Kick-off: battery toy walking robot

Our online toy brand needs a walking robot for children of three and up. It sells on a short video, goes out by parcel, and comes back if it arrives broken or won't walk. We plan 100,000 a year. It will retail at about 25 euros, so the complete toy may cost us no more than 7 euros ex works. Processes and suppliers are open.

What it does: a humanoid figure that walks forward with its legs and arms swinging, plays sounds, and lights up in its head and both hands. It need not steer or reverse. The child can also pose each arm by hand, at least 50 degrees forward and back from hanging.

Targets:
- Walks at 30 mm/s or more on a hard floor with fresh cells.
- Stands on a 10 degree slope, facing up or down it.
- Runs at 4.5 V from three AA cells that the buyer puts in (IEC R6, at most 14.5 mm across and 50.5 mm long). A cell put in backwards must do no harm.
- Ready to play, it fits our parcel carton, 260 x 185 x 90 mm inside, and weighs at most 450 g with cells.
- Survives five drops from 850 mm onto a hard floor with cells in, and the cells stay in.
- Children will hold the legs while it runs. That must not break the drive or overheat the motor.
- A foot takes 30 N, sideways or fore and aft, without lasting damage.
- Meets EN 71 and EN 62115. The cells are reached only with a tool, and the fastener can't get lost.

Indoor use, in short bursts, with dust and carpet fluff. Customers will change cells but won't repair anything. Our returns desk should still be able to open it with a screwdriver.

**Design reasoning**

**A walk that needs no balance**

The cost aim and the fear of returns push me the same way: few moving pieces, and a gait that works every time. A true step lifts one foot while the body leans over the other. That needs a sideways axis at each hip and ankle besides the fore-and-aft one. Driven wheels under stiff legs would be simple, but the legs must swing. So the robot shuffles. Both feet stay down, the legs swing in opposite phase, and the wheels in each sole roll forward but lock backward.

One crankshaft drives both legs. Its two cranks have 2.5 mm throw and sit 18 mm above the hips, so each leg swings asin(2.5/18) = 8 degrees each way. With 85 mm from hip to ankle, a foot strokes 2 x 85 x sin 8° = 23.6 mm. A wheel wastes some of that before it locks: its axle rolls to the catch and the wheel turns half a tooth on average, together 4.4 mm. One crank turn therefore gains 2 x 19.2 = 38 mm.

A levelling link behind each leg lever, also 85 mm long, makes a parallelogram that keeps the sole flat. A pin 40 mm above the hip works a lever on the shoulder, which swings the arm 11.5 degrees each way. Arms thus cost no second motor.

**One motor, and a hand on the legs**

30 mm/s needs 47 rpm at the crank. A 130-size motor should run at about 6,500 rpm when walking, so I want roughly 120 to 1. Spur pairs of 3 to 1 would take five stages. A single-start worm on 20 teeth, then 10:20 and 10:30, does it in three: 54 rpm and 35 mm/s. The price is efficiency, which I put at 40 %.

I allow 1 N at each sole, over a quarter of the weight. At 100 mm that is 0.1 N m at the hip, 5.6 N at the crank pin and 14 mN m at the crank, so 28 mN m for both legs. The arms add a little. The motor gives 1 mN m x 120 x 0.4 = 48 mN m.

A held leg would stall the motor, so the output gear drives the shaft through six greased dogs with 45 degree flanks, pressed together by a spring. I aim for slip at about 60 mN m, above what walking needs. This depends on friction and must be measured. A resettable fuse in the motor's circuit is to be the second guard; it isn't in the model yet.

A leg forced past its swing meets ribs in the torso at 8.5 degrees. With 30 N at the sole and no help from the link, the lever presses on a rib with 30 x 100/37 = 81 N. The lever's weakest section is beside its crank slot, 2.4 mm thick and 9.6 wide less the 4.2 slot. It sees 81 N x 21.6 mm / 33.8 mm³ = 52 MPa as one beam. But the strips beside the slot also bend singly, which makes 34 + 36 = 70 MPa, past the 65 or so that acetal bears: the lever must be thicker there. Sideways, 30 N puts 3 N m on the 4 mm hip rod: 3,000/6.28 = 478 MPa. Soft cold-heading steel would bend, so this rod is cold-drawn C45. The crankshaft, link rod and foot pins stay in C10C.

**Where the cells go**

Cells in the legs would lower the centre of mass. But three don't divide between two legs, each leg has a lever down its middle, and the leads would flex at every step. So they go in the torso. The drive reaches 70 mm above the hips and a bay needs 57 mm. Stacked, they need 127 mm where I have 87, and the robot would grow to about 270 mm, too tall for the carton. So the cells stand upright in the back, with the motor upright in front of them.

That puts the mass behind the hips, so the wheels move back too. The axles are 48.3 mm apart, centred 4.7 mm behind the hips. With the centre of mass estimated at 123 mm high, it tips at atan(24.15/123) = 11 degrees, before any play is counted.

The door hooks under the top of its recess with two lugs and has one M2.5 screw. The screw has a 1.8 mm waist in a 2.1 mm lip, so it stays with the door. In a drop the cells strike the door and try to bow it off its lugs. Two ribs 5 mm high stand in the valleys between the cells and stiffen it, with a low rim across the bottom. Shoulders beside each plus contact stand 0.6 mm proud of its button: a plus pole reaches past them, and a reversed cell stops on them.

**Pieces and how they are made**

At 100,000 a year every plastic piece is injection moulded, and the tooling spreads thin. To hold the cost I cut the number of moulds: leg levers, links, cranks, soles, foot covers, shoulder levers and hubs each serve left and right from one mould, and one wheel serves four places.

The body is ABS in front and back halves, or inner and outer for the legs, so that each half draws straight off its core. Walls are mostly 1.4 mm, to respect the mass limit. Gears, cranks, levers and wheels are acetal, the worm is nylon, and the tyres are TPE. Visor and fist are clear blue polycarbonate, because they must pass light and take knocks. The other hand is a pierced, plated ABS dome with a lamp inside. Cell contacts are stamped from 0.3 mm steel strip and nickel plated.

Motor, speaker, switch, LEDs, cell springs, connectors and screws are bought. Each arm sits on a rubber O-ring, squeezed 17 %, which lets a child pose it and still carries the driven swing. A finger on the arm stops it 60 degrees from hanging.

**Wires and assembly**

The head holds the board, speaker and switch. Battery, motor and both hand lamps plug into the board. Each lamp's pair runs through the hollow shoulder hub, with slack between two grommets so that posing doesn't pull on the joints. The legs carry no wires.

The gearbox is built first, and the finished legs slide onto its rods. This drive is laid in the torso's back, then the arms and the head's back. The leads are plugged in while everything lies open, and the two front shells close it. The returns desk opens the shells the same way, with a screwdriver. To get inside the gearbox it must also pull off a pressed crank.

**Check**

- Carton: met. About 165 wide, 77 deep with the arms 15 degrees forward, and 230 high. That holds with the feet side by side, so the factory jogs the motor until they are. At the ends of their swing the feet, 75 mm long, would take 75 + 23.6 = 99 mm of the carton's 90.
- Mass: I budget 320 g with cells, and adding up the pieces gives nearer 370. Either is under 450; to be weighed.
- Speed: 35 mm/s worked out, to be tested.
- Slope: missed, facing up or down. Facing up, it tips at 11 degrees with the arms near hanging and no play. The axles' float takes 1.2 mm of the 24.15. The pivots of lever and link have 0.26 mm of play together, across 11 mm, so the body can lean 1.4 degrees over its ankles: 105 x 0.26/11 = 2.5 mm. Play at the cranks adds 0.175 x 85/18 = 0.8. That leaves atan(19.65/123) = 9 degrees. Both arms pushed 60 degrees back move the mass about 4.6 mm more, which leaves 7. Both axles must move outward, to at least 123 x tan 10° + 4.5 + 4.6 = 30.8 mm from their middle instead of 24.15. The feet grow as much at both ends, to about 88 mm, which the carton takes only with the feet side by side. Their covers and soles have to be shaped anew round the axles. Facing down the slope it doesn't tip but rolls away, because its wheels turn freely forward: missed. The front pair then carries nearly all the weight, so it needs a light drag of its own, more than 0.37 x 9.81 x sin 10° = 0.63 N at its two tyres together, which uses up part of the 1 N I allow at each sole. What presses on these wheels, how it wears and what speed it leaves must still be worked out and tried.
- Arm posing: met, 60 degrees each way.
- Cells: three AA at 4.5 V, met. The largest take 45.5 of the bay's 46 mm, and leave 3 mm for springs that close at 1.3. A reversed cell makes no contact.
- Held legs: to be tested. If friction is higher than I assume, a motor on tired cells stalls before the clutch slips; it then draws little power, perhaps too little to trip the fuse. Even on fresh cells a stall draws 0.65 A, and a 0.35 A fuse trips surely only near 0.7: a smaller fuse or a cut-off on the board must be worked out.
- Foot load: missed on paper, as the levers must be thicker beside their crank slots. The hip rod holds, at 478 of about 565 MPa. With a leg at the end of its swing, a push back toward the middle passes the clutch by and puts 30 x 100/18 = 167 N on a crank pin. That pin, the link rod, the thickened levers, the leg shells and the rod's seats in ABS are to be tested. Sideways, the lever's cored shank alone would see 30 x 69/12.6 = 164 MPa, so the shells must brace it, which isn't drawn yet.
- Drops: to be tested. I estimate that the door lets go near 280 N. Three 23 g cells reach that if they stop from 4.1 m/s within 2 mm, so their stopping distance must be worked out first.
- Dust and fluff: not shown. The soles are open round the ratchets; they must be run in carpet fluff, and shielded if they clog.
- Cell access: met, one retained screw. The rest of EN 71 and EN 62115 is to be tested.
- Lights and sound: one LED in the head, one in each hand, and a speaker have their places. The board's circuit isn't drawn yet: to be tested.
- 7 euros: not costed, and open until moulds, bought parts and labour are priced. The single motor, shared moulds, moulded gears and wheeled shuffle serve it.

I accept some looseness. Play in the links lets each sole pitch a few degrees, and lost motion in the ratchets takes nearly a fifth of the stroke.

The model that follows still has the closer axles and the free-running wheels. Both changes hold up its release, since without them it fails on the slope. So do the levers, for the foot load.

design.py (build123d, millimetres) builds the pieces and their assembly, and ends with product, the parts list, where each made piece names the folder of its shop programs. Its other words: bodies: what moves as one, the first standing still; joins: how the copies of a body hold; joints: a tree, each at 0 in the pose drawn; flexible: thin and springy; stops: copies that meet at the end of a range; loops: pins that close a linkage; couples: gears, screws, belts and cables; rolls: how it runs on the floor; cables: drawn only; order: each copy with the way it comes from, and how far; show: about six seconds of the product at work; along: threaded on before the wire is fixed; yearly: how many are made in a year; spec: the ratings, loads, sizes and flows of such a product; drives: what moves each axis. Part 1 of 3:

FILE: design.py
import math
from bisect import bisect
from functools import cache
from itertools import accumulate

from build123d import *

# The robot faces +y; its right hand is at +x. Left and right are its own.

# ---------------------------------------------------------------- moulding rules
WALL = 1.4
LEG_WALL, FLANGE_WALL = WALL, 1.6
DRAFT = math.tan(math.radians(1))
CORE_DRAFT = math.tan(math.radians(0.7))
PLAY = 0.2  # moulded running fits
PIN_PLAY = 0.1  # steel pins and rods in greased moulded bores

# ---------------------------------------------------------------- axes
HIP_Z = 103
LEG_LENGTH = 85
ANKLE_Z = HIP_Z - LEG_LENGTH
LEG_X = 29.5
LINK_Y, LINK_DROP = -11, 6  # the levelling link's pivots, from the hip's and the ankle's
LINK_Z = HIP_Z - LINK_DROP
CRANK_Z = HIP_Z + 18
THROW = 2.5  # gives the hips 8 degrees each way
SHOULDER_Z = 170
ARM_PIN_Z = HIP_Z + 40  # the leg lever's pin swings the arm 11.5 degrees each way
ARM_POSE = 15
ARM_REACH = 60  # an arm is posed by hand so far each way from hanging, until its finger meets the torso

# ---------------------------------------------------------------- tapping screws, 2.3 for plastics
SCREW_D, SCREW_L, LONG_SCREW_L = 2.3, 8, 14
PILOT_D, PILOT_DEPTH, CLEAR_D, WELL_D = 1.95, 14.5, 2.6, 4.6
TUBE_D, BOSS_D, SPIGOT_D, SPIGOT_H = 7, 5.2, 4.4, 1
SEAT = SPIGOT_H + WALL  # a screw's head bears so far from the seam

# ---------------------------------------------------------------- torso
# Rows of a sculpted body: place along its axis, two spans across it, fullness (2 an ellipse, 5 nearly square).
BACK_Y = -33
TORSO_TOP = 191.3
# Backpack and chest block, half outlines (x, z) at each y
PACK = [(BACK_Y, [(32.8, 190.1), (32.8, 129.2), (26, 129.2), (24, 129.3)]),
        (-31.8, [(34, TORSO_TOP), (34, 128.1), (26, 128.1), (24, 128.5)]),
        (-25.5, [(34.1, 191.4), (34.1, 123.2), (26.5, 123.2), (24, 125.4)]),
        (0, [(34.4, 191.7), (34.4, 122.9), (26.2, 122.9), (23.7, 125.1)]),
        (12, [(34.2, 191.5), (34.2, 123.1), (26.4, 123.1), (23.9, 125.3)]),
        (18, [(31, 187), (28, 131), (22, 130), (19, 130.5)])]
PACK_CORNERS = [3, 2.5, 0, 0]
CHEST = [(126, -17, 17, -6, 14, 3), (136, -23, 23, -8, 21.5, 3), (150, -27, 27, -10, 24.6, 3), (168, -31, 31, -10, 25.5, 3.2),
         (181, -30, 30, -10, 23.5, 3.2), (189, -24, 24, -8, 16, 3)]
BREAST_PLATE = [(2.5, 184), (22, 184), (26, 172), (21.5, 158), (11, 156), (11, 169), (2.5, 175.5)]
BELLY_RIBS = [(150, 15), (143, 13), (136, 11)]  # height, half width
BADGE_Z, BADGE_D = 164, 15
SIDE_X = 39  # the flange that each arm turns on
FLANGE = [(28, -22, 21, 130, 190, 2.2), (34.5, -21.3, 20.5, 134, 188.8, 2.2), (37, -20.3, 19.8, 140.5, 188, 2.1),
          (SIDE_X - 0.4, -18.8, 18.8, 146, 187.2, 2.1)]
WAIST = [(114, -26.3, 26.3, -16, 17, 3.2), (130, -26.9, 26.9, -16.5, 17.5, 3.2)]
BELT_Z = 110.8
BELT = [(BELT_Z, -29.5, 29.5, -19, 19, 3.4), (116.5, -30.2, 30.2, -19.6, 19.6, 3.4), (119.3, -29.3, 29.3, -18.9, 18.9, 3.4),
        (120.6, -27.3, 27.3, -17.2, 17.8, 3.3)]
PELVIS_Z, PELVIS_R, PELVIS_X = 98.5, 18, 20.3
LOIN = [(75.1, -4.5, 4.5, -5, 5, 3), (76.5, -8, 8, -10, 10, 4), (79, -9.8, 9.8, -13.5, 13.5, 5), (86, -11.3, 11.3, -18, 18, 6),
        (93, -12.8, 12.8, -20.3, 20.3, 6), (103, -15.3, 15.3, -21.5, 21.5, 6), (113.5, -17.8, 17.8, -21.6, 21.6, 6), (115.8, -16, 16, -20.6, 20.6, 6)]
LOIN_PLATES = [[(7.8, 111.8), (10.5, 108.1), (8.4, 104.9)], [(9, 100.1), (6.6, 94.6)]]
BUCKLE = [(6, 118.5), (9, 114), (6, 109.5)]
WAIST_WEDGE = [(8, 126), (13.2, 126), (13.2, 124.3), (10.2, 122.3), (8, 122.3)]
SIDE_PAD = [(18.3, 180.5), (25.5, 186.6), (32, 182.3), (35.2, 182.2), (35.2, 156.8), (33, 156.6), (27, 150), (25.3, 149.8), (18.6, 155.8)]
RELIEF = 0.8
GROOVES = [[(17.5, 192), (5.2, 181.6)], [(26, 143.8), (14.1, 154.5)]]  # half of each, from its end inward
GROOVE_W, GROOVE_DEPTH = 1.4, 0.4
TORSO_SCREWS = [(s * x, z) for x, z in ((29.9, 153), (21.4, 122.3)) for s in (-1, 1)]

# ---------------------------------------------------------------- battery door and bay
DOOR_X, DOOR_Z0, DOOR_Z1, DOOR_R, DOOR_GAP = 25.3, 130, 188.5, 3.5, 0.3
DOOR_SCREW_Z = 118.4
TAB_X, TONGUE_D, TAB_FLOOR = 6.4, 8, -25.5
COLLAR_X, COLLAR_Z, COLLAR_Y = 9, 108.5, -28.5  # the raised rim round the tab
POCKET_Z = 111.6
DOOR_LIP, DOOR_LIP_D = 0.8, 2.1  # the screw is turned in through this lip, which then keeps it by its waist
SCREW_WAIST_D, SCREW_WAIST_L = 1.8, 3.4
DOOR_RIB_T, DOOR_RIB_H, DOOR_RIB_R, DOOR_RIM_X, DOOR_RIM_H = 0.9, 5, 0.4, 21.5, 2.5  # on the door's inside

# ---------------------------------------------------------------- head
HEAD = [(192.4, -21, 21, -18, 18, 2.3), (194.5, -25, 25, -20.8, 21, 2.3), (199, -26.6, 26.6, -22.3, 23, 2.3), (204, -26.8, 26.8, -22.6, 23.6, 2.3),
        (212, -25.2, 25.2, -21.2, 22.5, 2.2), (217, -22.1, 22.1, -18.6, 20, 2.2), (221, -18.3, 18.3, -14.6, 16, 2.1),
        (224, -12.5, 12.5, -9.5, 10.5, 2), (225.4, -5, 5, -4, 4.5, 2)]
HELMET = [(13.6, 231), (13, 222.8), (13.9, 211), (14.6, 189), (34, 189), (34, 231)]  # the raised shell on each side
HELMET_ROOM_X = 18.5  # it is cored from here outward
NAPE_CHEEK = [(12.2, 222.6), (5.6, 212.6), (6.6, 203), (13, 203), (13, 211)]  # below the sunk V that the vents lie in
NAPE_STRIP = [(5.6, 211.3), (4.4, 201.6)]
CREST = [(214.5, -3.6, 3.6, -16.5, 17.5, 3), (219, -5.6, 5.6, -17.8, 19.6, 3), (224, -6.3, 6.3, -16, 17.5, 4), (227.5, -5.9, 5.9, -12.5, 13, 4),
         (229.3, -5, 5, -8, 8, 4), (229.9, -3, 3, -4, 4, 3)]
CREST_ROOM = [(217, -3.8, 3.8, -13, 15, 3), (223, -4.5, 4.5, -13.6, 15, 3.5), (226.4, -4.2, 4.2, -11, 11.4, 3.5), (228, -3, 3, -5, 5, 3)]
EAR_Z = 203.3
EAR = [(20, 10.4), (27, 10.2), (29.3, 9), (30.4, 7.6), (30.6, 6.6), (31.2, 6.6), (32.2, 5.2), (32.4, 1)]  # x, radius
DIMPLE_Z, DIMPLE_R, DIMPLE_Y = 216.2, 5.6, -23
LOOP = [(-15, 209.6), (-21.2, 209.6), (-22, 211), (-21.3, 215), (-19.4, 218.2), (-17.4, 219), (-15, 219)]  # y, z
LOOP_W = 2.8
VENTS = [((1.7, 210.8), (1.7, 216.4)), ((8.2, 216.4), (10.9, 220.8))]
VENT_W = 1
PORT = (5, 2.4, 203.2)  # width, height, z of the small window over the switch
SWITCH_Z, SWITCH_Y, SWITCH_SLOT = 195.9, -19.4, (11.4, 3.8)
NAPE = [(8.8, 201.3), (5.9, 191)]
HEAD_SCREWS = [(s * 25.4, 205) for s in (-1, 1)]
VISOR = [(15.5, 215), (16.5, 211), (13, 208), (4, 208), (2, 209.5)]
MOUTH = [(4, 206), (10, 202.5), (7, 195)]

# ---------------------------------------------------------------- arm: x as on the robot's right, z from the shoulder axis
ARM_X = SIDE_X + 0.4
SHOULDER = [[(ARM_X + 0.4, -17.6, 17.6, -28, 17.6, 2.2), (41.8, -19.3, 19.3, -31, 19.5, 2.2), (46, -19.8, 19.8, -32, 20, 2.2),
             (52, -18.8, 18.8, -32, 18.9, 2.2), (57.4, -16.6, 16.6, -31, 15.9, 2.2)],
            [(58, -15.4, 15.4, -30, 14.8, 2.2)], [(59.6, -15, 15, -29, 14.3, 2.2)],
            [(60, -14.2, 14.2, -27.5, 13.4, 2.2), (62.4, -11.4, 11.4, -21, 10, 2.1), (64.2, -7, 7, -13.5, 5.5, 2)]]
SHOULDER_CAP = [[(60, -8.5, 8.5, -10.8, 6.8, 2)], [(64.7, -8.2, 8.2, -10.4, 6.6, 2)], [(65.7, -5.5, 5.5, -7.5, 3.7, 2)]]
BEAD = [(ARM_X + 0.7, -18.6, 18.6, -29, 18.6, 2.2), (42.2, -20.1, 20.1, -32, 20, 2.2), (46, -20.6, 20.6, -32.8, 20.6, 2.2),
        (52, -19.6, 19.6, -32.8, 19.6, 2.2),
        (57.7, -17.4, 17.4, -31.8, 16.6, 2.2), (62.6, -12.4, 12.4, -25.5, 10, 2.2)]
HEM_Z, HEM_SLOPE, HEM_H = -22.6, 0.17, 1.5  # the shoulder's lower edge at x = 50, and its bead
UPPER_ARM = [(-54, 52, 64, -7, 7, 2.2), (-49, 50, 66, -10, 10, 2.2), (-41, 47.6, 66.6, -11, 11, 2.3), (-34, 44.6, 65.8, -11.3, 11.3, 2.4),
             (-31, 42.2, 65, -11.4, 11.4, 2.4), (-26, 41, 62, -11.5, 11.5, 2.5), (-20, 41, 59, -11.5, 11.5, 2.5), (-12, 42, 58, -11, 11, 2.5)]
ARM_PAD = [(-37, 57, 69, -6.3, 6.3, 4), (-30.5, 56, 68.2, -6.2, 6.2, 4), (-25, 55, 65, -5.8, 5.8, 4), (-23.4, 55, 63.4, -4.8, 4.8, 4)]
WRIST_Z = -69.3
FOREARM = [(WRIST_Z, 53.8, 74.3, -10.4, 10.4, 2.5), (-67, 52.4, 75.4, -11.4, 11.4, 2.5), (-62, 49.7, 77.2, -13, 13, 2.4),
           (-56, 47, 78.3, -14.3, 14.3, 2.3),
           (-47.5, 45.2, 78, -14.6, 14.6, 2.3), (-43, 45.8, 77.3, -14.3, 14.3, 2.3), (-38, 48, 75.7, -13.3, 13.3, 2.2),
           (-32.5, 52, 72.6, -10.8, 10.8, 2.2), (-29.3, 57, 69.5, -7, 7, 2.2)]
ELBOW = [(82, -32), (70, -30), (64, -31.5), (57, -33.6), (56, -41), (52, -43), (42, -40.5), (42, -12), (82, -12)]  # the gauntlet's rim, on the seam
ELBOW_BEVEL = 0.45
GAUNTLET = [(62.6, -30), (61.5, -50), (58.5, -53), (48.5, -56.5), (42, -56.5), (42, -30)]
FOREARM_PLATE = [(76.5, -42), (72.6, -57.5), (82, -62.5), (82, -42)]
ELBOW_PORT = (-43.5, 4.6)  # z and size of the opening on the seam
SHOULDER_SCREW = (50, -3.7)
FOREARM_SCREW = (63.2, -56)
CUFF_SCREW, CUFF_SEAT = (65, -71.8), 8.4
CUFF_AT, CUFF_TILT = (64, 0, -66), 10
CUFF = [(-3, 10.4), (0, 11.7), (7.3, 12.4), (8, 13.6), (12.6, 16.6), (16, 17), (18.6, 15.8)]  # along its axis, radius
CUFF_ROOM = [(-4, 8.8), (7.5, 10.7), (8.6, 12), (13, 14.8), (16.85, 15), (17, 12.1), (32, 12.1)]
CUFF_THUMB = [(-91.2, 53, 57.5, -3.2, 3.2, 2.5), (-89.2, 50.4, 58, -6.6, 6.6, 3), (-84.4, 48.9, 59, -9, 9, 3.5), (-77, 49.9, 61, -9.5, 9.5, 3.5),
              (-68.5, 53.6, 62, -5, 5, 3)]
CUFF_THUMB_ROOM = [(-88.6, 52.6, 63, -4, 4, 3), (-84.4, 50.7, 64, -7, 7, 3.5), (-77.4, 51.6, 64, -7.4, 7.4, 3.5), (-73, 53.6, 64, -5.4, 5.4, 3)]
CUFF_PLATE = [(58.2, -73), (52.6, -84.4), (45, -80.5), (45, -70), (56, -70)]  # raised on the flare, over the thumb
CUFF_GUARD = [(-79, 72, 83.6, -8, 8, 3.5), (-73.5, 70, 82.6, -7.8, 7.8, 3.5), (-67.5, 68, 79.3, -6, 6, 3.5), (-64.3, 68, 76.8, -4, 4, 3)]
DOME_R, DOME_WALL, DOME_AT = 11.8, 1.2, 20  # its centre lies so far along the cuff's axis
# Rings of hexagons: count, angle from the pole, width, length, phase, and the lean of their axes toward the pole
DOME_WINDOWS = [(1, 0, 3.6, 4.2, 0, 0), (5, 31, 4.6, 5, 0, 20), (10, 67, 4.4, 8, 18, -15)]
DOME_KEY = 2.6  # a rib in each half of the cuff stands in a notch of the flange

# ---------------------------------------------------------------- fist: x from its seam, thumb at +x, z from the shoulder axis
FIST_X = 66
PALM = [[(-96, -6.5, 3.5, -7, 7, 2.6), (-93, -10.3, 7, -10, 10, 3), (-88, -12.2, 9.2, -11, 11, 3.2), (-84.8, -12.4, 9.4, -11.2, 11.2, 3.2)],
        [(-83.6, -14.4, 10.6, -12, 12, 3.2), (-80.5, -14.9, 11, -12.3, 12.3, 3.2), (-75, -12.4, 11.8, -11.8, 11.8, 3),
         (WRIST_Z - 0.8, -8.2, 12, -9.8, 9.8, 2.8)]]
FINGER = [(-3, -11, 7.8, -95.8, -80, 2.3), (-1.8, -13.1, 9.7, -97.7, -79, 2.3), (0, -13.6, 10.2, -98.2, -78.5, 2.3),
          (1.8, -13.1, 9.7, -97.7, -79, 2.3), (3, -11, 7.8, -95.8, -80, 2.3)]
FINGERS = [(-8.1, 1), (-2.7, 0), (2.7, 0), (8.1, 1)]  # y, and how much shorter
THUMB = [(3, -1, 9.6, -87.5, -71.6, 2.4), (11.5, -0.5, 9.4, -87.3, -71.8, 2.4), (15.3, 0.8, 8.4, -85, -74.3, 2.2), (17.6, 3, 6.4, -81, -77.6, 2)]

# ---------------------------------------------------------------- leg: x from its seam, outward
SHIN_Z = 27
SHIN = [[(SHIN_Z - 2, -17.5, 17.5, -17.8, 16, 2.8), (28.5, -19.4, 19.4, -20, 18, 2.8), (32, -19.8, 19.8, -20.6, 18.6, 2.8),
         (35, -19.3, 19.3, -20.4, 18.4, 2.8)],
        [(36.3, -17.6, 17.6, -20, 18, 2.7), (42, -15, 15, -18.9, 17.3, 2.6), (48, -13.2, 13.2, -17.7, 16.5, 2.6), (56, -12.2, 12.2, -16.2, 15.5, 2.8),
         (67, -10.6, 10.6, -14.8, 14, 3)]]
CALF_Z = 48
CALF = [(0, 14.5, 12.1), (10.5, 14, 11.8), (14.6, 12.5, 11.5), (17.1, 10.4, 10.3), (17.6, 9.5, 9.5), (19, 7.4, 7.4),
        (19.7, 4, 4)]  # x, half depth, half height
CALF_SCALES = [[(16.4, 59), (16.9, 53), (16.3, 48), (14, 44), (9, 40.5)], [(15.7, 58.4), (16.3, 54.5), (15.2, 51.5), (13.2, 49), (8, 45.5)]]  # x, z
SCALE_H = 0.45  # each scale lies so much over the last
KNEE_PAD = [(0, 9, 8), (12.8, 8.4, 7.4), (14.3, 7.4, 6.6), (14.8, 5.5, 5)]
KNEE_PAD_Z = 64.5
KNEE_DISC_Z = 78.8
KNEE_DISC = [(-1, 10.4), (13.8, 10), (15.6, 8.6), (16.7, 5.5), (17.2, 0)]
THIGH = [(-8.5, -16, 12, 69, 109, 2.6), (-7.6, -17.2, 13.2, 68, 109.8, 2.6), (0, -17.6, 13.6, 67.6, 110, 2.6), (7.6, -17.2, 13.2, 68, 109.8, 2.6),
         (9.3, -14.8, 11.4, 70, 109.5, 2.6)]
THIGH_PLATE = [(78, -4, 11.2, -12.5, 9.5, 5), (91, -4, 11.4, -12.5, 9.5, 5), (101, -4, 9.9, -11.5, 8.5, 5), (105, -4, 9.6, -8.5, 6, 5)]
HAM = [[(59.5, -11.4, 11.4, -14.8, 14.3, 4), (62, -12.2, 12.2, -16.3, 16, 4), (71, -12.3, 12.3, -18, 17.4, 4)], [(83, -7.6, 7.6, -19.2, 16.4, 5)],
       [(85.2, -5.9, 5.9, -17.8, 14.4, 5)]]
HAM_PLATE = [(4.8, 82.4), (10.4, 71.3), (10.2, 62.6)]
KNEE_BLOCK = [(-9, 53.4), (-18.6, 53.4), (-21, 56), (-21, 62), (-18.8, 64.4), (-9, 64.4)]  # y, z
KNEE_BLOCK_X = 5.3
CALF_GROOVES = [(48, -17.7, 0.5), (38, -19.7, 0.7)]  # z, the skin's y there, depth
HEEL_NOTCH = (7.6, 28.6)

# ---------------------------------------------------------------- foot: x from the leg's seam
SOLE_Z, FOOT_TOP = 1.8, 24
FOOT = [(0, -20.8, 20.8, -37.5, 35, 3.5), (9, -20.2, 20.2, -36.4, 33.8, 3.5), (13, -19.6, 19.6, -34.8, 31, 3.5), (17.5, -18.6, 18.6, -31.8, 24.5, 3.5),
        (21, -17.6, 17.6, -28.9, 20, 3.5), (FOOT_TOP, -16.6, 16.6, -26, 17, 3.5)]
ANKLE_PAD = [(0.6, -25.4, 25.4, -14, 12, 5), (9.5, -24.8, 24.8, -13.6, 11.6, 5), (17.5, -23.4, 23.4, -12, 10, 5), (20, -22.2, 22.2, -10.8, 8.8, 5),
             (21.2, -19.6, 19.6, -9, 7, 5)]
ANKLE_STEP = [(0.3, -23, 23, -19.5, 17.5, 5), (9, -22.4, 22.4, -19, 17, 5), (19, -20.6, 20.6, -16.6, 14, 5), (22, -18.6, 18.6, -15, 12, 5)]
ANKLE_BAND = [(0.9, -27, 27, -15.4, 13.4, 5), (4, -26.8, 26.8, -15.2, 13.2, 5), (8.6, -25.7, 25.7, -14.5, 12.5, 5)]
WELT = [(9, 17.4), (18, 8.8), (30, 8.8), (30, -3)]
HEEL_PLATE = [(9.3, 11.2), (11.8, -3)]
HEEL_TAB = (9.6, 26, -23.4)  # half width, top, front face
NICK, NICK_Z = [(8, -29.9), (13.5, -27.3), (13.5, -36), (8, -36)], 18.6  # x, y of the two notches in the heel

# ---------------------------------------------------------------- gearbox: 20 x 2 x 3 = 120 to 1
MODULE, BACKLASH, SHIFT = 0.5, 0.12, 0.25  # worm and pinions are shifted out, wheels in
PINION_TEETH, WHEEL_TEETH, OUTPUT_TEETH = 10, 20, 30
WORM_D, WORM_L = 5, 9  # pitch diameter and length; one start, right hand, nylon on acetal; all teeth and bearings are greased
IDLER_Z = CRANK_Z + MODULE * (PINION_TEETH + OUTPUT_TEETH) / 2
WORM_WHEEL_Z = IDLER_Z + MODULE * (PINION_TEETH + WHEEL_TEETH) / 2
MOTOR_Y = (MODULE * WHEEL_TEETH + WORM_D) / 2
MOTOR_Z, MOTOR_D, MOTOR_FLATS, MOTOR_L = 146.5, 20, 15, 25  # 130-size motor, shaft down
MOTOR_TAG = 7.2  # its terminals, from the shaft
WORM_BELOW = 4  # the worm reaches so far below its wheel's axis
WHEEL_W, PINION_W = 2.3, 4.2
GEAR_HUB_D, GEAR_HUB_END = 3.8, 5.2
WORM_WHEEL_X, IDLER_X = -0.8, -3.4  # where wheel and pinion meet
OUTPUT_X, OUTPUT_W, OUTPUT_BOSS = -7.5, 3.2, 1.3
# The clutch: greased dogs with 45 degree flanks, which slip at 0.06 N m, before the motor stalls
CLUTCH_D, SLEEVE_D, DOG_H, DOGS, CLUTCH_SLIP = 11.4, 6.1, 0.6, 6, 0.06
DOG_R, DOG_ROOM = 4.6, 0.3  # they reach from the sleeve to this radius; the gear's recesses are open to its bore, and run so far past them
SPRING_D, SPRING_WIRE, SPRING_COILS, SPRING_FREE = 8, 0.7, 4, 14
SPRING_X = OUTPUT_X + OUTPUT_W + OUTPUT_BOSS
COLLAR_AT, SHAFT_COLLAR_D, WASHER_T = 6.7, 6, 0.8
SPRING_L = COLLAR_AT - WASHER_T - SPRING_X
SHAFT_D, ROD_D, LINK_ROD_D, PIN_D = 4, 4, 2.5, 2
PRESS, ABS_PRESS = 0.06, 0.03  # interference in acetal, and in ABS
SHAFT_X, ROD_X, GEAR_PIN_L = 13.4, 36.5, 20
# One flat at each end of the crankshaft, both in one plane, sets the cranks half a turn apart. The clutch hub stops where the left one ends.
FLAT_Y, HUB_SHOULDER_X = SHAFT_D / 2 - 0.5, -6
FLATS = [(-SHAFT_X, HUB_SHOULDER_X), (8.6, SHAFT_X)]
RODS = [(0, HIP_Z, ROD_D), (LINK_Y, LINK_Z, LINK_ROD_D)]  # y, z, diameter
ROD_COLLAR_T, ROD_COLLAR_H, ROD_FIT = 1.4, 0.8, 0.04  # each rod slips into both halves of the case, which trap its collar
CASE_IN, CASE_OUT, CASE_FOOT = 8.9, 10.3, 18.5
CASE = [(-15.2, 92.8), (1, 92.8), (11, 105), (11, 128), (13.6, 131.5), (13.6, 142), (19.8, 144.6), (19.8, 173.1), (-10.5, 173.1), (-10.5, 112),
        (-15.2, 101.5)]  # y, z
CASE_SCREWS = [(-6.7, 167), (-6.7, 144.8), (7.2, 110)]
CRADLES = [MOTOR_Z + 4, MOTOR_Z + 16]
MOTOR_VENTS = [(CRADLES[0] + 2, CRADLES[1] - 1), (CRADLES[1] + 2, MOTOR_Z + MOTOR_L - 1.5)]
JOURNAL_D, JOURNAL_X, JOURNAL_PLAY = 7, 12.7, 0.15  # the cranks run in bosses that end here
CRANK_D, CRANK_X, CRANK_PIN_D = 9.4, 14.4, 4

# ---------------------------------------------------------------- levers
BAR_T, BAR_W, BAR_END_W = 3.8, 10, 6  # the leg lever, below its jog
LEVER_T, LEVER_W, LEVER_END_W = 2.4, 9.6, 6.6
LEVER_X = -6.5  # the leg lever's inner face, from the leg's seam
SLOT_X = CRANK_X + 0.2 - LEG_X  # and that of its upper part, beside the crank
LEVER_WINDOW = (LEG_X + LEVER_X - 0.35, LEG_X + LEVER_X + BAR_T + 0.35)  # in the belt's underside
JOG_Z, JOG_H = 113.4, 3.9
HUB_X, ANKLE_X = 5.5, 7.5
ARM_PIN_D = 3.5
LEG_SCREWS = [(0, 90), (0, CALF_Z)]
LEVER_SLOT = (56, 82)  # it is cored out between the leg's screws, where the shells carry the load
BACKSTOP_ANGLE, BACKSTOP_Z = 8.5, (137, 143)  # ribs in the torso stop a forced leg just past its stroke
LINK_T, LINK_RIB_X, LINK_HUB_D = 2.6, 2.1, 5
FORK_X = SLOT_X + LEG_X + LEVER_T + 0.3
AXLE_HEX, HUB_D, HUB_BORE = 7, 9, 4.2
BEARING_X, OUTER_BEARING_X = FORK_X + LEVER_T + 0.3, 33.2  # the ribs in the torso that carry the shoulder hub
RING_X, RING_SEAT_D = ARM_X + 2, 11.5  # O-ring 9 x 1.5, squeezed 17 %
HUB_FLANGE_X, HUB_FLANGE_D, HUB_FLANGE_T = RING_X + 1.1, 14, 1.6
HUB_COLLAR = (35.4, 37, 11)  # from, to, diameter: it lies behind the torso's wall, and holds the arm in
KEEPER_X = FORK_X - 1.6  # the rib in the torso that keeps the shoulder lever on its hub
STOP_R, STOP_ANGLE = (7.4, 14), 36  # the arm's stop, which runs in a sector of the torso's wall

# ---------------------------------------------------------------- soles and wheels
AXLES_Y = (-28.8, 19.5)
WHEEL_R, FLOAT, CATCH_GAP = 6, 1.2, 0.3
FOOT_PIN_L = 26
TYRE_W, TYRE_SEAT_D, TYRE_STRETCH = 6, 8.4, 0.25
RATCHET_TEETH, RATCHET_TIP, RATCHET_ROOT, RATCHET_X = 12, 4.8, 3.6, (3.1, 6)
WHEEL_HUB_R = 2.5  # on the ratchet's side, where it is gated
SOLE_TOP = SOLE_Z + WALL
RAIL_X, RAIL_T, EYE_R = 7.9, 1.7, 3
REST_Z, REST_ANGLE = 22, 12  # two-way rests keep lever and link within this angle of upright until the cover is on
OPENING = (10.5, -17, 6.5)  # in the cover's top: half width, from, to
FOOT_SCREWS, SOLE_SEAT = [(s * 18.8, -5) for s in (-1, 1)], 4.2
FOOT_PINS = [(0, ANKLE_Z), (LINK_Y, ANKLE_Z - LINK_DROP)]

# ---------------------------------------------------------------- cells, contacts and electrics
CELL_L, CELL_PITCH, CELL_Y = 50.3, 15.5, -24.1  # three AA cells, IEC R6: 14.5 x 50.5 at most
BAY_X, BAY_Z, BAY_L, BAY_FLOOR, BAY_WALL = 23, 159.2, 54.6, -16.75, 1.2
BAY_Z0, BAY_Z1 = BAY_Z - BAY_L / 2, BAY_Z + BAY_L / 2
LUG_X, LUG_W, LUG_H = CELL_PITCH / 2, 5, 1.2
CELLS = [(-CELL_PITCH, 1), (0, -1), (CELL_PITCH, 1)]  # x, and the end of the bay that its plus pole points to
STRIP_T, CONTACT_W, CONTACT_L, CONTACT_LIFT, STRAP_W = 0.3, 9, 12, 0.05, 2.5
BUTTON_D, BUTTON_H = 6, 0.4  # it meets a plus pole, or centres the spring at a minus pole
PLUS_AT = CONTACT_LIFT + STRIP_T + BUTTON_H  # from the bay's end wall
GUARD_H, GUARD_W = PLUS_AT + 0.6, 1.3  # shoulders beside each plus contact: a plus pole, 1 high at least, reaches past them, a reversed cell doesn't
# Conical springs, 7 long when free, 1.8 N/mm: 4.8 N on a cell of 49.2 and 7.1 N on one of 50.5. They close at 1.3 without a set.
CELL_SPRING_D, CELL_SPRING_TIP_D, CELL_SPRING_WIRE = 8.2, 5.2, 0.6
CELL_SPRING_L = BAY_L - PLUS_AT - CELL_L - CONTACT_LIFT - STRIP_T
TANG_W, TANG_ANGLE, TANG_R, TANG_LEG = 3, 75, 0.8, 2  # the tang is bent over behind the floor of the bay
CONTACT_Y = BAY_FLOOR - CONTACT_L
BRIDGES = [(-CELL_PITCH / 2, 1), (CELL_PITCH / 2, -1)]  # x, and the bay's upper or lower end
TERMINALS = [(CELL_PITCH, 1), (-CELL_PITCH, -1)]  # plus, minus
NUT_Y = TAB_FLOOR + WALL
TONGUE_Y = TAB_FLOOR - 1.9
NECK = (9, 7)  # half width, half depth
NECK_FLANGE = (188.5, 190)
SWITCH_BODY, KNOB, SWITCH_TRAVEL, SWITCH_PITCH = (13.6, 5, 4), (5.6, 3.2), 5.4, 4
SWITCH_FACE = SWITCH_Y + 1.5
SPEAKER_D, SPEAKER_Y, SPEAKER_Z = 27, -8, 208.3
SWITCH_PRONG = [(5.2, 194.1), (9.5, 194.1), (9.5, 196.5), (7.6, 196.5), (5.2, 195.4)]  # x, z: two reach from the face to the switch's back
SPEAKER_FINS = (15, -25)
BOARD, BOARD_T, BOARD_Y, BOARD_Z = (37, 20), 1.2, 0.8, 207
BOARD_HOLES, BOARD_HOLE_D = [(s * 15.2, -5.8) for s in (-1, 1)], 2.7
LAMP_AT, LEAD_PITCH = (0, 6.3), 2.54
# Switch and speaker are soldered to the board. The leads from other groups end in JST PH plugs, whose sockets face forward, plus to the right.
PADS = {"switch in": (7.6, -8.2), "switch out": (10.2, -8.2), "speaker plus": (12, 5.2), "speaker minus": (12, 7.8)}
SOCKETS = {"motor": (-3.6, -7.6), "battery": (3.6, -7.6), "left": (-9.5, 1), "right": (9.5, 1)}
SOCKET, SOCKET_WALL, SOCKET_FLOOR, SOCKET_PITCH, SOCKET_KEY, PLUG_H = (5.9, 4.5, 6), 0.5, 1.5, 2, 1.4, 8
POLES = {"plus": 1, "minus": -1}
PAD_DRILL, LEAD_DRILL = 0.8, 0.9
GROMMET_D, GROMMET_BORE, GROMMET_L, GROMMET_SEAT = 3, 1.5, 2.5, 2.5  # squeezed in a seam, it grips a pair of lamp wires
ARM_GROMMET = (54, -14)
FIST_NECK, FIST_LAMP_Z, CUFF_LAMP_AT = (5, 6), -69, 12.9
FIST_PEGS, FIST_PEG_D = [(-5.5, -80), (4.5, -89)], 2.2
DOME_FLANGE = (15.4, 16.8, 13.3)  # from, to, radius


# ================================================================ shapes that the pieces are built from
def spot(along, t, a, b):
    """The point at t along an axis, with a and b on the other two axes in the order x, y, z."""
    return Vector({"x": (t, a, b), "y": (a, t, b), "z": (a, b, t)}[along])


def oval(along, t, a0, a1, b0, b1, fullness):
    """A smooth closed section. It is widest on the seam, where it crosses one."""
    p = 1 - 0.134 * (2 / fullness) ** 2.4
    reach = (4 + 2 * p) / 6
    q = (48 * reach * 2 ** (-1 / fullness) - 1) / 23 - p
    quarter = [(p, q), (q, p), (0, 1)]
    unit = [(u * c - v * s, u * s + v * c) for c, s in ((1, 0), (0, 1), (-1, 0), (0, -1)) for u, v in quarter]

    def across(u, lo, hi):
        mid = 0 if lo < -2.5 and hi > 2.5 else (lo + hi) / 2
        return mid + u / reach * (hi - mid if u > 0 else mid - lo)

    poles = [spot(along, t, across(u, a0, a1), across(v, b0, b1)) for u, v in unit]
    edges = []
    for first in (0, 3, 6, 9):
        a, b, *between, c, d = [poles[(first + k) % 12] for k in range(-1, 5)]
        start, end = (a + b * 4 + between[0]) / 6, (between[-1] + c * 4 + d) / 6
        net = [start, (b * 2 + between[0]) / 3, *between, (between[-1] + c * 2) / 3, end]
        edges.append(Edge.make_bspline(net, [0, 0, 0, 0, 1, 2, 3, 3, 3, 3], 3))
    return Wire(edges)


def eased(rows, count):
    """Rows at even steps on curves that pass through the given ones without overshoot."""
    steps = [math.hypot(b[0] - a[0], max(abs(v - u) for u, v in zip(a[1:5], b[1:5]))) for a, b in zip(rows, rows[1:])]
    rates = [[(v - u) / h for u, v in zip(a, b)] for a, b, h in zip(rows, rows[1:], steps)]
    slopes = [rates[0], *([2 * p * q / (p + q) if p * q > 0 else 0 for p, q in zip(a, b)] for a, b in zip(rates, rates[1:])), rates[-1]]
    run, out = [0, *accumulate(steps)], []
    for i in range(count):
        k = min(bisect(run, s := run[-1] * i / (count - 1)), len(steps)) - 1
        t, h = (s - run[k]) / steps[k], steps[k]
        out.append(tuple((1 + 2 * t) * (1 - t) ** 2 * a + t * (1 - t) ** 2 * h * p + t * t * (3 - 2 * t) * b + t * t * (t - 1) * h * q
                         for a, b, p, q in zip(rows[k], rows[k + 1], slopes[k], slopes[k + 1])))
    return out


def as_runs(rows):
    return rows if isinstance(rows[0], list) else [rows]


def inner(rows, wall):
    """The rows of the room that a wall leaves inside a body."""
    fine = eased([row for run in as_runs(rows) for row in run], 160)
    first, last, out = fine[0][0] + wall, fine[-1][0] - wall, []
    for i in range(41):
        t = first + (last - first) * (1 - math.cos(math.pi * i / 40)) / 2
        near = [(r, math.sqrt(wall ** 2 - (r[0] - t) ** 2)) for r in fine if abs(r[0] - t) < wall]
        a0, b0 = (max(r[k] + d for r, d in near) for k in (1, 3))
        a1, b1 = (min(r[k] - d for r, d in near) for k in (2, 4))
        if min(a1 - a0, b1 - b0) > 2:
            out.append((t, a0, a1, b0, b1, near[len(near) // 2][0][5]))
    return out


def grown(rows, by):
    """The rows of a body that stands so much proud of another."""
    return [[(t, a0 - by, a1 + by, b0 - by, b1 + by, n) for t, a0, a1, b0, b1, n in run] for run in as_runs(rows)]


def lining(runs, wall):
    """The rows of the room inside a body of straight runs."""
    low, high = runs[0][0][0] + wall, runs[-1][-1][0] - wall
    return [[(min(max(t, low), high), *rest) for t, *rest in run] for run in grown(runs, -wall)]


def body(rows, along="z", pull="y"):
    """A smooth solid through rows; a list of lists of rows has a crease between the lists. Its ends have draft along the pull, if it has one."""
    runs = [eased(run, 12 if len(run) < 6 else 16) if len(run) > 2 else run for run in as_runs(rows)]
    if pull:
        def ridge(row, way):
            t, *spans, n = row
            k = 2 * "xyz".replace(along, "").index(pull)
            lo, hi = spans[k:k + 2]
            mid = (lo + hi) / 2 * (lo > -2.5 or hi < 2.5)
            spans = [v + by for v, by in zip(spans, (1.2, -1.2, 1.2, -1.2))]
            spans[k:k + 2] = mid - 0.5, mid + 0.5
            return [(t + way * DRAFT * (hi - lo) / 2, *spans, n)]

        runs = [ridge(runs[0][0], -1), *runs, ridge(runs[-1][-1], 1)]
    wires = [[oval(along, *row) for row in run] for run in runs]
    straight = [run for run in wires if len(run) == 2] + [[a[-1], b[0]] for a, b in zip(wires, wires[1:])]
    faces = [face for run in wires if len(run) > 2 for face in Shell.make_loft(run).faces()]
    faces += [Face.make_surface_from_curves(*edges) for a, b in straight for edges in zip(a.edges(), b.edges())]
    return Solid(Shell(faces + [Face(wires[0][0]), Face(wires[-1][-1])]))


def barrel(profile, y, z, fullness, wall=0):
    """An oval barrel across the leg, the same on both sides of the seam; profile: x, half depth, half height."""
    half = [(x - wall * (x > 0), d - wall, h - wall) for x, d, h in profile]
    rows = [(-x, d, h) for x, d, h in half[:0:-1]] + half
    return body([[(x, y - d, y + d, z - h, z + h, fullness)] for x, d, h in rows], "x", pull=None)


def both(half):
    """A symmetric outline from its right half."""
    return [*half, *((-a, b) for a, b in reversed(half))]


def flipped(points):
    return [(-a, b) for a, b in reversed(points)]


def inset(points, by):
    """The outline whose sides lie so much further in."""
    turn = math.copysign(1, sum(a[0] * b[1] - a[1] * b[0] for a, b in zip(points, points[1:] + points[:1])))
    out = []
    for before, here, after in zip(points[-1:] + points[:-1], points, points[1:] + points[:1]):
        u, v = (Vector(here) - Vector(before)).normalized(), (Vector(after) - Vector(here)).normalized()
        shift = Vector(-u.Y - v.Y, u.X + v.X) * (turn * by / (1 + u.dot(v)))
        out.append((here[0] + shift.X, here[1] + shift.Y))
    return out


def outline(along, t, points, radii=0):
    """A closed outline across an axis, with rounded corners."""
    radii = radii if isinstance(radii, list) else [radii] * len(points)
    corners = [spot(along, t, a, b) for a, b in points]
    bends = []
    for before, here, after, r in zip(corners[-1:] + corners[:-1], corners, corners[1:] + corners[:1], radii):
        u, v = (before - here).normalized(), (after - here).normalized()
        half = math.acos(u.dot(v)) / 2
        bends.append([here + u * (r / math.tan(half)), here + (u + v).normalized() * (r / math.sin(half) - r),
                      here + v * (r / math.tan(half))] if r else [here])
    edges = []
    for bend, following in zip(bends, bends[1:] + bends[:1]):
        edges += [Edge.make_three_point_arc(*bend)] if len(bend) > 1 else []
        edges.append(Edge.make_line(bend[-1], following[0]))
    return Wire(edges)


def slab(points, along, *levels, radii=0):
    """An outline drawn along an axis; each level is a place, or (place, inset)."""
    levels = [level if isinstance(level, tuple) else (level, 0) for level in levels]
    radii = radii if isinstance(radii, list) else [radii] * len(points)
    return Solid.make_loft([outline(along, t, inset(points, by), [max(r - by, 0.2) * (r > 0) for r in radii]) for t, by in levels], ruled=True)


def drafted(points, along, wide, narrow, radii=0, draft=DRAFT):
    """An outline that has its size at one place and tapers toward another."""
    return slab(points, along, wide, (narrow, abs(wide - narrow) * draft), radii=radii)


def flared(points, along, narrow, wide, radii=0, draft=DRAFT):
    """An outline that has its size at one place and widens toward another."""
    return drafted(points, along, narrow, wide, radii, -draft)


def rect(a0, a1, b0, b1):
    return [(a0, b0), (a1, b0), (a1, b1), (a0, b1)]


def brick(x0, x1, y0, y1, z0, z1):
    return Solid.make_box(abs(x1 - x0), abs(y1 - y0), abs(z1 - z0), Plane((min(x0, x1), min(y0, y1), min(z0, z1))))


def ring(section, along, a=0, b=0):
    """A closed section of (place along the axis, radius), revolved about the axis through a, b."""
    face = Face(Wire.make_polygon([spot(along, t, a + r * 0.6, b + r * 0.8) for t, r in section]))
    return Solid.revolve(face, 360, Axis(spot(along, 0, a, b), spot(along, 1, 0, 0)))


def turned(profile, along, a=0, b=0):
    """A round body that is solid up to its axis."""
    first, last = profile[0], profile[-1]
    return ring([(first[0], 0)] * (first[1] > 0) + list(profile) + [(last[0], 0)] * (last[1] > 0), along, a, b)


def peg(d, along, a, b, start, end, draft=0):
    """A round pin or hole of size d at its start, that widens by the draft toward its end."""
    return turned([(start, d / 2), (end, d / 2 + abs(end - start) * draft)], along, a, b)


def pin(d, start, end, along="x", edge=0.25):
    """A pin with both ends chamfered."""
    return turned([(start, d / 2 - edge), (start + edge, d / 2), (end - edge, d / 2), (end, d / 2 - edge)], along)


def bore(d, a, b, start, end, along="x", edge=0.3, waist=None):
    """A through hole with a lead-in at both ends. A long one has draft from the waist at which its two core pins meet."""
    r = d / 2
    first, last = (r if waist is None else r + abs(waist - t) * CORE_DRAFT for t in (start, end))
    middle = [] if waist is None else [(waist, r)]
    return turned([(start - 0.1, first + edge + 0.1), (start + edge, first), *middle, (end - edge, last), (end + 0.1, last + edge + 0.1)], along, a,
                  b)


def blind(d, a, b, mouth, floor, along="x", edge=0.3):
    """A hole with a lead-in at its mouth."""
    r, way = d / 2, math.copysign(1, floor - mouth)
    return turned([(mouth - way * 0.1, r + edge + 0.1), (mouth + way * edge, r), (floor, r)], along, a, b)


def polar(r, angle):
    return r * math.cos(math.radians(angle)), r * math.sin(math.radians(angle))


def hexagon(flats, a=0, b=0):
    return [(a + u, b + v) for u, v in (polar(flats / math.sqrt(3), 30 + 60 * k) for k in range(6))]


def stroke(start, end, width):
    """The outline of a straight slot."""
    side = (Vector(end) - Vector(start)).normalized().cross(Vector(0, 0, width / 2))
    return [(p[0] + s * side.X, p[1] + s * side.Y) for p, s in ((start, 1), (end, 1), (end, -1), (start, -1))]


def side_of(along, way, at=0):
    """All that lies on one side of a seam."""
    return slab(rect(-300, 300, -300, 300), along, at, at + way * 300)


def plate(rows, height, points, way, past=3):
    """A bevelled plate of that outline (x, z) that stands proud of a body's front (way 1) or back (-1)."""
    fine = eased([row for run in as_runs(rows) for row in run], 120)

    def depth(x, z):
        _, x0, x1, y0, y1, n = min(fine, key=lambda row: abs(row[0] - z))
        return (y1 if way > 0 else -y0) * max(1 - abs((2 * x - x0 - x1) / (x1 - x0)) ** n, 0) ** (1 / n)

    steps = [math.ceil(math.dist(a, b) / 8) for a, b in zip(points, points[1:] + points[:1])]

    def divided(by):
        corners = inset(points, by)
        return [(a[0] + (b[0] - a[0]) * k / n, a[1] + (b[1] - a[1]) * k / n)
                for a, b, n in zip(corners, corners[1:] + corners[:1], steps) for k in range(n)]

    depths, under, over = [depth(*p) for p in divided(0)], 0.8, height + 0.6
    rims = [(-under - 0.2, [-past] * len(depths)), (-under, [max(d - under, 0.5 - past) for d in depths]),
            (over, [max(d, 1 - past) + over for d in depths]), (over + 0.3, [45] * len(depths))]
    wires = [Wire.make_polygon([(x, way * y, z) for (x, z), y in zip(divided(by * 0.85), ys)]) for by, ys in rims]
    return body(grown(rows, height), pull=None) & Solid.make_loft(wires, ruled=True)


# A shell is its outer form less its hollow. The screw goes down a well in one half, into a boss of the other, whose spigot locates the two.
def well(along, a, b, way, seat=SEAT):
    return turned([(way * 0.5, CLEAR_D / 2), (way * seat, CLEAR_D / 2 + seat * CORE_DRAFT), (way * seat, WELL_D / 2),
                   (way * 40, WELL_D / 2 + 40 * CORE_DRAFT)], along, a, b)


def well_tube(along, a, b, way):
    socket = SPIGOT_D / 2 + 0.1
    return ring([(-way, socket), (-way, TUBE_D / 2), (way * 40, TUBE_D / 2 + 40 * CORE_DRAFT), (way * 40, 0), (way * SPIGOT_H, 0),
                 (way * SPIGOT_H, socket)], along, a, b)


def boss(along, a, b, way, face=0, past=1.5):
    start, floor, end = (face + way * t for t in (-past, PILOT_DEPTH, 30))
    return ring([(floor, 0), (floor, PILOT_D / 2 - (PILOT_DEPTH + past) * CORE_DRAFT), (start, PILOT_D / 2), (start, BOSS_D / 2),
                 (end, BOSS_D / 2 + 30 * CORE_DRAFT), (end, 0)], along, a, b)


def spigot(along, a, b, way):
    return turned([(way * 0.4, SPIGOT_D / 2), (way * (0.3 - SPIGOT_H), SPIGOT_D / 2), (-way * SPIGOT_H, SPIGOT_D / 2 - 0.3)], along, a, b)


def shell(outer, hollow):
    with BuildPart() as piece:
        add(outer)
        add(hollow, mode=Mode.SUBTRACT)
    return piece.part


def other_side(shape, plane=Plane.YZ):
    with BuildPart() as piece:
        add(shape)
        mirror(about=plane, mode=Mode.REPLACE)
    return piece.part


def pair(shape):
    return [shape, shape.mirror(Plane.YZ)]


# ================================================================ torso
def pack(wall=0):
    places = [y + wall * shift for (y, _), shift in zip(PACK, (1, 0.45, 0.4, 0, -0.4, -1))]
    radii = [max(r - wall, 0.8) * (r > 0) for r in PACK_CORNERS]
    return Solid.make_loft([outline("y", y, inset(both(half), wall), radii + radii[::-1]) for y, (_, half) in zip(places, PACK)], ruled=True)


def pelvis(wall=0):
    x, r = PELVIS_X - PELVIS_R * DRAFT - wall, PELVIS_R - 0.2 - wall
    return body([(s * x, -r, r, PELVIS_Z - r, PELVIS_Z + r, 2) for s in (-1, 1)], "x")


def groove(half):
    """A V-sided groove in the back, from one side across the middle to the other."""
    (x0, z0), (x1, z1) = half
    up = math.copysign(GROOVE_W / 2, z1 - z0)
    slant = math.hypot(x0 - x1, z0 - z1) / (x0 - x1)
    shift = abs(up) * (slant - 1) * (x0 - x1) / abs(z0 - z1)
    near = [(x0, z0 + up * slant), (x1 + shift, z1 + up)]
    far = [(x0, z0 - up * slant), (x1 - shift, z1 - up)]
    return slab(both(near) + both(far)[::-1], "y", (BACK_Y - 0.1, -0.1), (BACK_Y + GROOVE_DEPTH, GROOVE_DEPTH))


def side_pads(reach):
    return pair(slab(SIDE_PAD, "y", (BACK_Y - RELIEF, RELIEF), (BACK_Y + 0.1, 0), (reach, (BACK_Y - reach) * CORE_DRAFT)))


def u_shaped(half_width, bottom, top, *levels):
    return slab(rect(-half_width, half_width, bottom, top), "y", *levels, radii=[half_width - 1.5] * 2 + [0, 0])


def door_outline(gap, *levels):
    return slab(rect(-DOOR_X - gap, DOOR_X + gap, DOOR_Z0 - gap, DOOR_Z1 + gap), "y", *levels, radii=DOOR_R + gap)


def neck(play, *heights, pull=None):
    return body([[(z, -NECK[0] - play, NECK[0] + play, -NECK[1] - play, NECK[1] + play, 3.2)] for z in heights], pull=pull)


@cache
def torso_skin():
    with BuildPart() as skin:
        add(pack())
        add(pair(body(FLANGE, "x")))
        add(body(WAIST))
        add(body(BELT))
        add(pelvis())
        add(body(LOIN))
    return skin.part


@cache
def torso_room():
    with BuildPart() as room:
        add(pack(WALL))
        add(pair(body(inner(FLANGE, FLANGE_WALL), "x")))
        for rows in (WAIST, BELT, LOIN):
            add(body(inner(rows, WALL)))
        add(pelvis(WALL))
        # Openings on the seam: neck, shoulder bearings, the sectors that stop the arms, hip rod, and the windows that the leg levers rock in
        add(neck(PLAY, NECK_FLANGE[0], HEAD[0][0] + 1))
        add(pair(peg(HUB_D + PLAY, "x", 0, SHOULDER_Z, SIDE_X - 4, SIDE_X + 1)))
        arc = [polar(STOP_R[1] + 0.4, 90 + (ARM_REACH + STOP_ANGLE / 2) * k / 11) for k in range(-11, 12, 2)]
        add(pair(slab([(y, SHOULDER_Z + z) for y, z in [(0, 0), *arc]], "x", SIDE_X - 3.5, SIDE_X + 1.5)))
        add(peg(ROD_D + 0.1, "x", 0, HIP_Z, -PELVIS_X - 0.5, PELVIS_X + 0.5))
        add(pair(drafted(rect(*LEVER_WINDOW, -BAR_W / 2 - 2.4, BAR_W / 2 + 2.4), "z", JOG_Z + 0.4, BELT_Z - 1.2, 1.4)))
    return room.part


def shoulder_bearings(way):
    """On each side two ribs carry the shoulder hub, the outer one tied to the roof; a third keeps the lever on and squeezes the grommet."""
    with BuildPart() as ribs:
        for x, hole, below, above in ((OUTER_BEARING_X, HUB_D + PLAY, 7.5, 19), (BEARING_X, HUB_D + PLAY, 8, 8), (KEEPER_X - 1.3, GROMMET_SEAT, 4, 4)):
            add(pair(flared(rect(x, x + 1.3, SHOULDER_Z - below, SHOULDER_Z + above), "y", -way * 0.5, way * 26, draft=CORE_DRAFT)))
            add(pair(peg(hole, "x", 0, SHOULDER_Z, x - 0.5, x + 1.8)), mode=Mode.SUBTRACT)
    return ribs.part


def gearbox_rib(face, root):
    return flared(rect(-9, 9, CRADLES[1], CRADLES[1] + 1.2), "y", face, root, draft=CORE_DRAFT)


def backstops(way):
    """The ribs that the leg levers' upper ends meet when a leg is forced past its stroke."""
    x, turn = LEG_X + SLOT_X + LEVER_T / 2, math.radians(BACKSTOP_ANGLE)
    edge = [(LEVER_W / 2, CRANK_Z + 6 - HIP_Z), (LEVER_END_W / 2, ARM_PIN_Z - HIP_Z)]
    (y0, z0), (y1, z1) = ((w * math.cos(turn) + h * math.sin(turn), HIP_Z + h * math.cos(turn) - w * math.sin(turn)) for w, h in edge)
    with BuildPart() as ribs:
        add(pair(flared(rect(x - 0.7, x + 0.7, *BACKSTOP_Z), "y", way * 7, way * 26, draft=CORE_DRAFT)))
        add(slab(both([(y0, z0), (2 * y1 - y0, 2 * z1 - z0)]), "x", -30, 30), mode=Mode.SUBTRACT)
    return ribs.part

def polarity_guards():
    """A shoulder on each side of a plus contact, with a lead-in toward the door."""
    near = CONTACT_W / 2 + PLAY
    return [slab(rect(x + s * near, x + s * (near + GUARD_W), BAY_Z + end * (BAY_L / 2 + 0.9), BAY_Z + end * (BAY_L / 2 - GUARD_H)), "y",
                 (CELL_Y - 1.5, 0.35), (CELL_Y - 0.8, 0), (BAY_FLOOR + 0.5, -0.1)) for x, end in CELLS for s in (-1, 1)]


def contact_z(end):
    return BAY_Z + end * (BAY_L / 2 - CONTACT_LIFT)


def torso_back_outer():
    with BuildPart() as outer:
        add(torso_skin())
        add(side_pads(-12))
        add(groove(GROOVES[0]), mode=Mode.SUBTRACT)
        add([plate(LOIN, RELIEF, both(half), -1, -10) for half in LOIN_PLATES])
        add(pair(slab(WAIST_WEDGE, "y", (-18.6, 0.8), (-17.6, 0), (-15.5, -0.1))))
        add(u_shaped(COLLAR_X, COLLAR_Z, DOOR_Z0 - 1.2, (COLLAR_Y, 0.8), (COLLAR_Y + 0.9, 0), (-15.5, -0.25)))
        add(slab([(COLLAR_Y + 1.5, 120), (BACK_Y + 0.2, 128.4), (BACK_Y + 0.2, 130.5), (COLLAR_Y + 1.5, 130.5)], "x", -COLLAR_X + 0.4,
                 COLLAR_X - 0.4))
        add(side_of("y", 1), mode=Mode.SUBTRACT)
        # Door recess, tab pocket and battery bay
        add(door_outline(DOOR_GAP, BACK_Y - 2, BACK_Y + WALL + 0.1), mode=Mode.SUBTRACT)
        add(u_shaped(TAB_X + DOOR_GAP, POCKET_Z, DOOR_Z0 + 0.3, TAB_FLOOR, (BACK_Y - 2, -0.15)), mode=Mode.SUBTRACT)
        add(flared(rect(-BAY_X, BAY_X, BAY_Z0, BAY_Z1), "y", BAY_FLOOR, BACK_Y, 1, CORE_DRAFT), mode=Mode.SUBTRACT)
        add(pair(flared(rect(CELL_PITCH / 2 - 0.5, CELL_PITCH / 2 + 0.5, BAY_Z0 + 3, BAY_Z1 - 3), "y", BAY_FLOOR - 5, BAY_FLOOR + 0.5)))
        add(polarity_guards())
        add(pair(brick(LUG_X - LUG_W / 2 - PLAY, LUG_X + LUG_W / 2 + PLAY, BACK_Y, BACK_Y + WALL + 2, BAY_Z1 - 1, DOOR_Z1 + DOOR_GAP)), mode=Mode.SUBTRACT)
        slot = TANG_W / 2 + 0.05
        add([brick(x - slot, x + slot, BAY_FLOOR - 0.5, BAY_FLOOR + 2, contact_z(end) + end * 0.04, contact_z(end) - end * (STRIP_T + 0.08))
             for x, _ in CELLS for end in (-1, 1)], mode=Mode.SUBTRACT)
        add(peg(2.8, "y", 0, DOOR_SCREW_Z, TAB_FLOOR - 1, NUT_Y + 0.5), mode=Mode.SUBTRACT)
        add(pair(peg(1.2, "y", 5.2, DOOR_SCREW_Z + 3.4, TAB_FLOOR - 1, NUT_Y + 0.5)), mode=Mode.SUBTRACT)
        add([well("y", x, z, -1) for x, z in TORSO_SCREWS], mode=Mode.SUBTRACT)
    return outer.part


def torso_back_hollow():
    with BuildPart() as hollow:
        add(torso_room())
        add(u_shaped(COLLAR_X - WALL, COLLAR_Z + WALL, 127.5, TAB_FLOOR + 0.5, (-12, -0.2)))
        add(flared(rect(-TAB_X - 1.9, TAB_X + 1.9, COLLAR_Z, BAY_Z0), "y", NUT_Y, BACK_Y - 1), mode=Mode.SUBTRACT)
        add(door_outline(DOOR_GAP + BAY_WALL, BACK_Y - 1, BACK_Y + WALL + 1.3), mode=Mode.SUBTRACT)
        add(flared(inset(rect(-BAY_X, BAY_X, BAY_Z0, BAY_Z1), -BAY_WALL), "y", BAY_FLOOR + BAY_WALL, BACK_Y - 1, 2.4, CORE_DRAFT), mode=Mode.SUBTRACT)
        add(pair(brick(LUG_X - LUG_W / 2 - PLAY, LUG_X + LUG_W / 2 + PLAY, BACK_Y + WALL, BACK_Y + WALL + 1.9, DOOR_Z1, DOOR_Z1 + LUG_H + 0.15)))
        add(peg(8.8, "y", 0, DOOR_SCREW_Z, NUT_Y + 2.2, NUT_Y - 1, DRAFT), mode=Mode.SUBTRACT)
        add(slab(hexagon(5 - 0.04, 0, DOOR_SCREW_Z), "y", NUT_Y, NUT_Y + 3))
        # The link rod's slot and the levers' windows have lead-ins at the seam
        half = LINK_ROD_D / 2 + 0.1
        add(slab(rect(-PELVIS_X - 0.6, PELVIS_X + 0.6, LINK_Z - half, LINK_Z + half), "y", LINK_Y - half, (-1.2, -0.14), (0.3, -0.9)))
        add(pair(slab(rect(*LEVER_WINDOW, BELT_Z - 1.2, JOG_Z + 0.4), "y", (-1.5, 0.2), (0.3, -0.7))))
        add(backstops(-1), mode=Mode.SUBTRACT)
        add(shoulder_bearings(-1), mode=Mode.SUBTRACT)
        add(gearbox_rib(CASE[8][0] - 0.1, BAY_FLOOR), mode=Mode.SUBTRACT)
        add([well_tube("y", x, z, -1) for x, z in TORSO_SCREWS], mode=Mode.SUBTRACT)
    return hollow.part


def make_torso_back():
    return shell(torso_back_outer(), torso_back_hollow())


def torso_front_outer():
    with BuildPart() as outer:
        add(torso_skin())
        add(body(CHEST))
        add(pair(plate(CHEST, 1.1, BREAST_PLATE, 1, -10)))
        add([plate(CHEST, RELIEF, both([(w, z + 2.6), (w - 1.5, z - 2.6)]), 1, -10) for z, w in BELLY_RIBS])
        add(turned([(24.2, BADGE_D / 2 + 1), (26.6, BADGE_D / 2 - 0.6), (26.6, BADGE_D / 2 - 1.8), (25.8, BADGE_D / 2 - 2.6), (26.6, 2), (26.7, 0)],
                   "y", 0, BADGE_Z))
        add(slab(both(BUCKLE), "y", 18.5, (21.9, 0.1), (22.7, 0.9)))
        add(plate(LOIN, RELIEF, both(LOIN_PLATES[1]), 1, -10))
        add(side_of("y", -1), mode=Mode.SUBTRACT)
        add([spigot("y", x, z, 1) for x, z in TORSO_SCREWS])
    return outer.part


def torso_front_hollow():
    with BuildPart() as hollow:
        add(torso_room())
        add(body(inner(CHEST, WALL)))
        add(pair(plate(inner(CHEST, WALL), 1, inset(BREAST_PLATE, 1.6), 1, -10)))
        add(shoulder_bearings(1), mode=Mode.SUBTRACT)
        add(backstops(1), mode=Mode.SUBTRACT)
        add(gearbox_rib(CASE[7][0] + 0.1, 27), mode=Mode.SUBTRACT)
        add([boss("y", x, z, 1) for x, z in TORSO_SCREWS], mode=Mode.SUBTRACT)
    return hollow.part


def make_torso_front():
    return shell(torso_front_outer(), torso_front_hollow())


# The door's tab seen from the side (y, z): it steps in to the tongue that the screw holds
TAB = [(BACK_Y, DOOR_Z0 + 1), (BACK_Y, 127), (TONGUE_Y, 123.6), (TONGUE_Y, 122.6), (TAB_FLOOR, 122.6), (TAB_FLOOR, 124.4), (BACK_Y + WALL, 128),
       (BACK_Y + WALL, DOOR_Z0 + 1)]
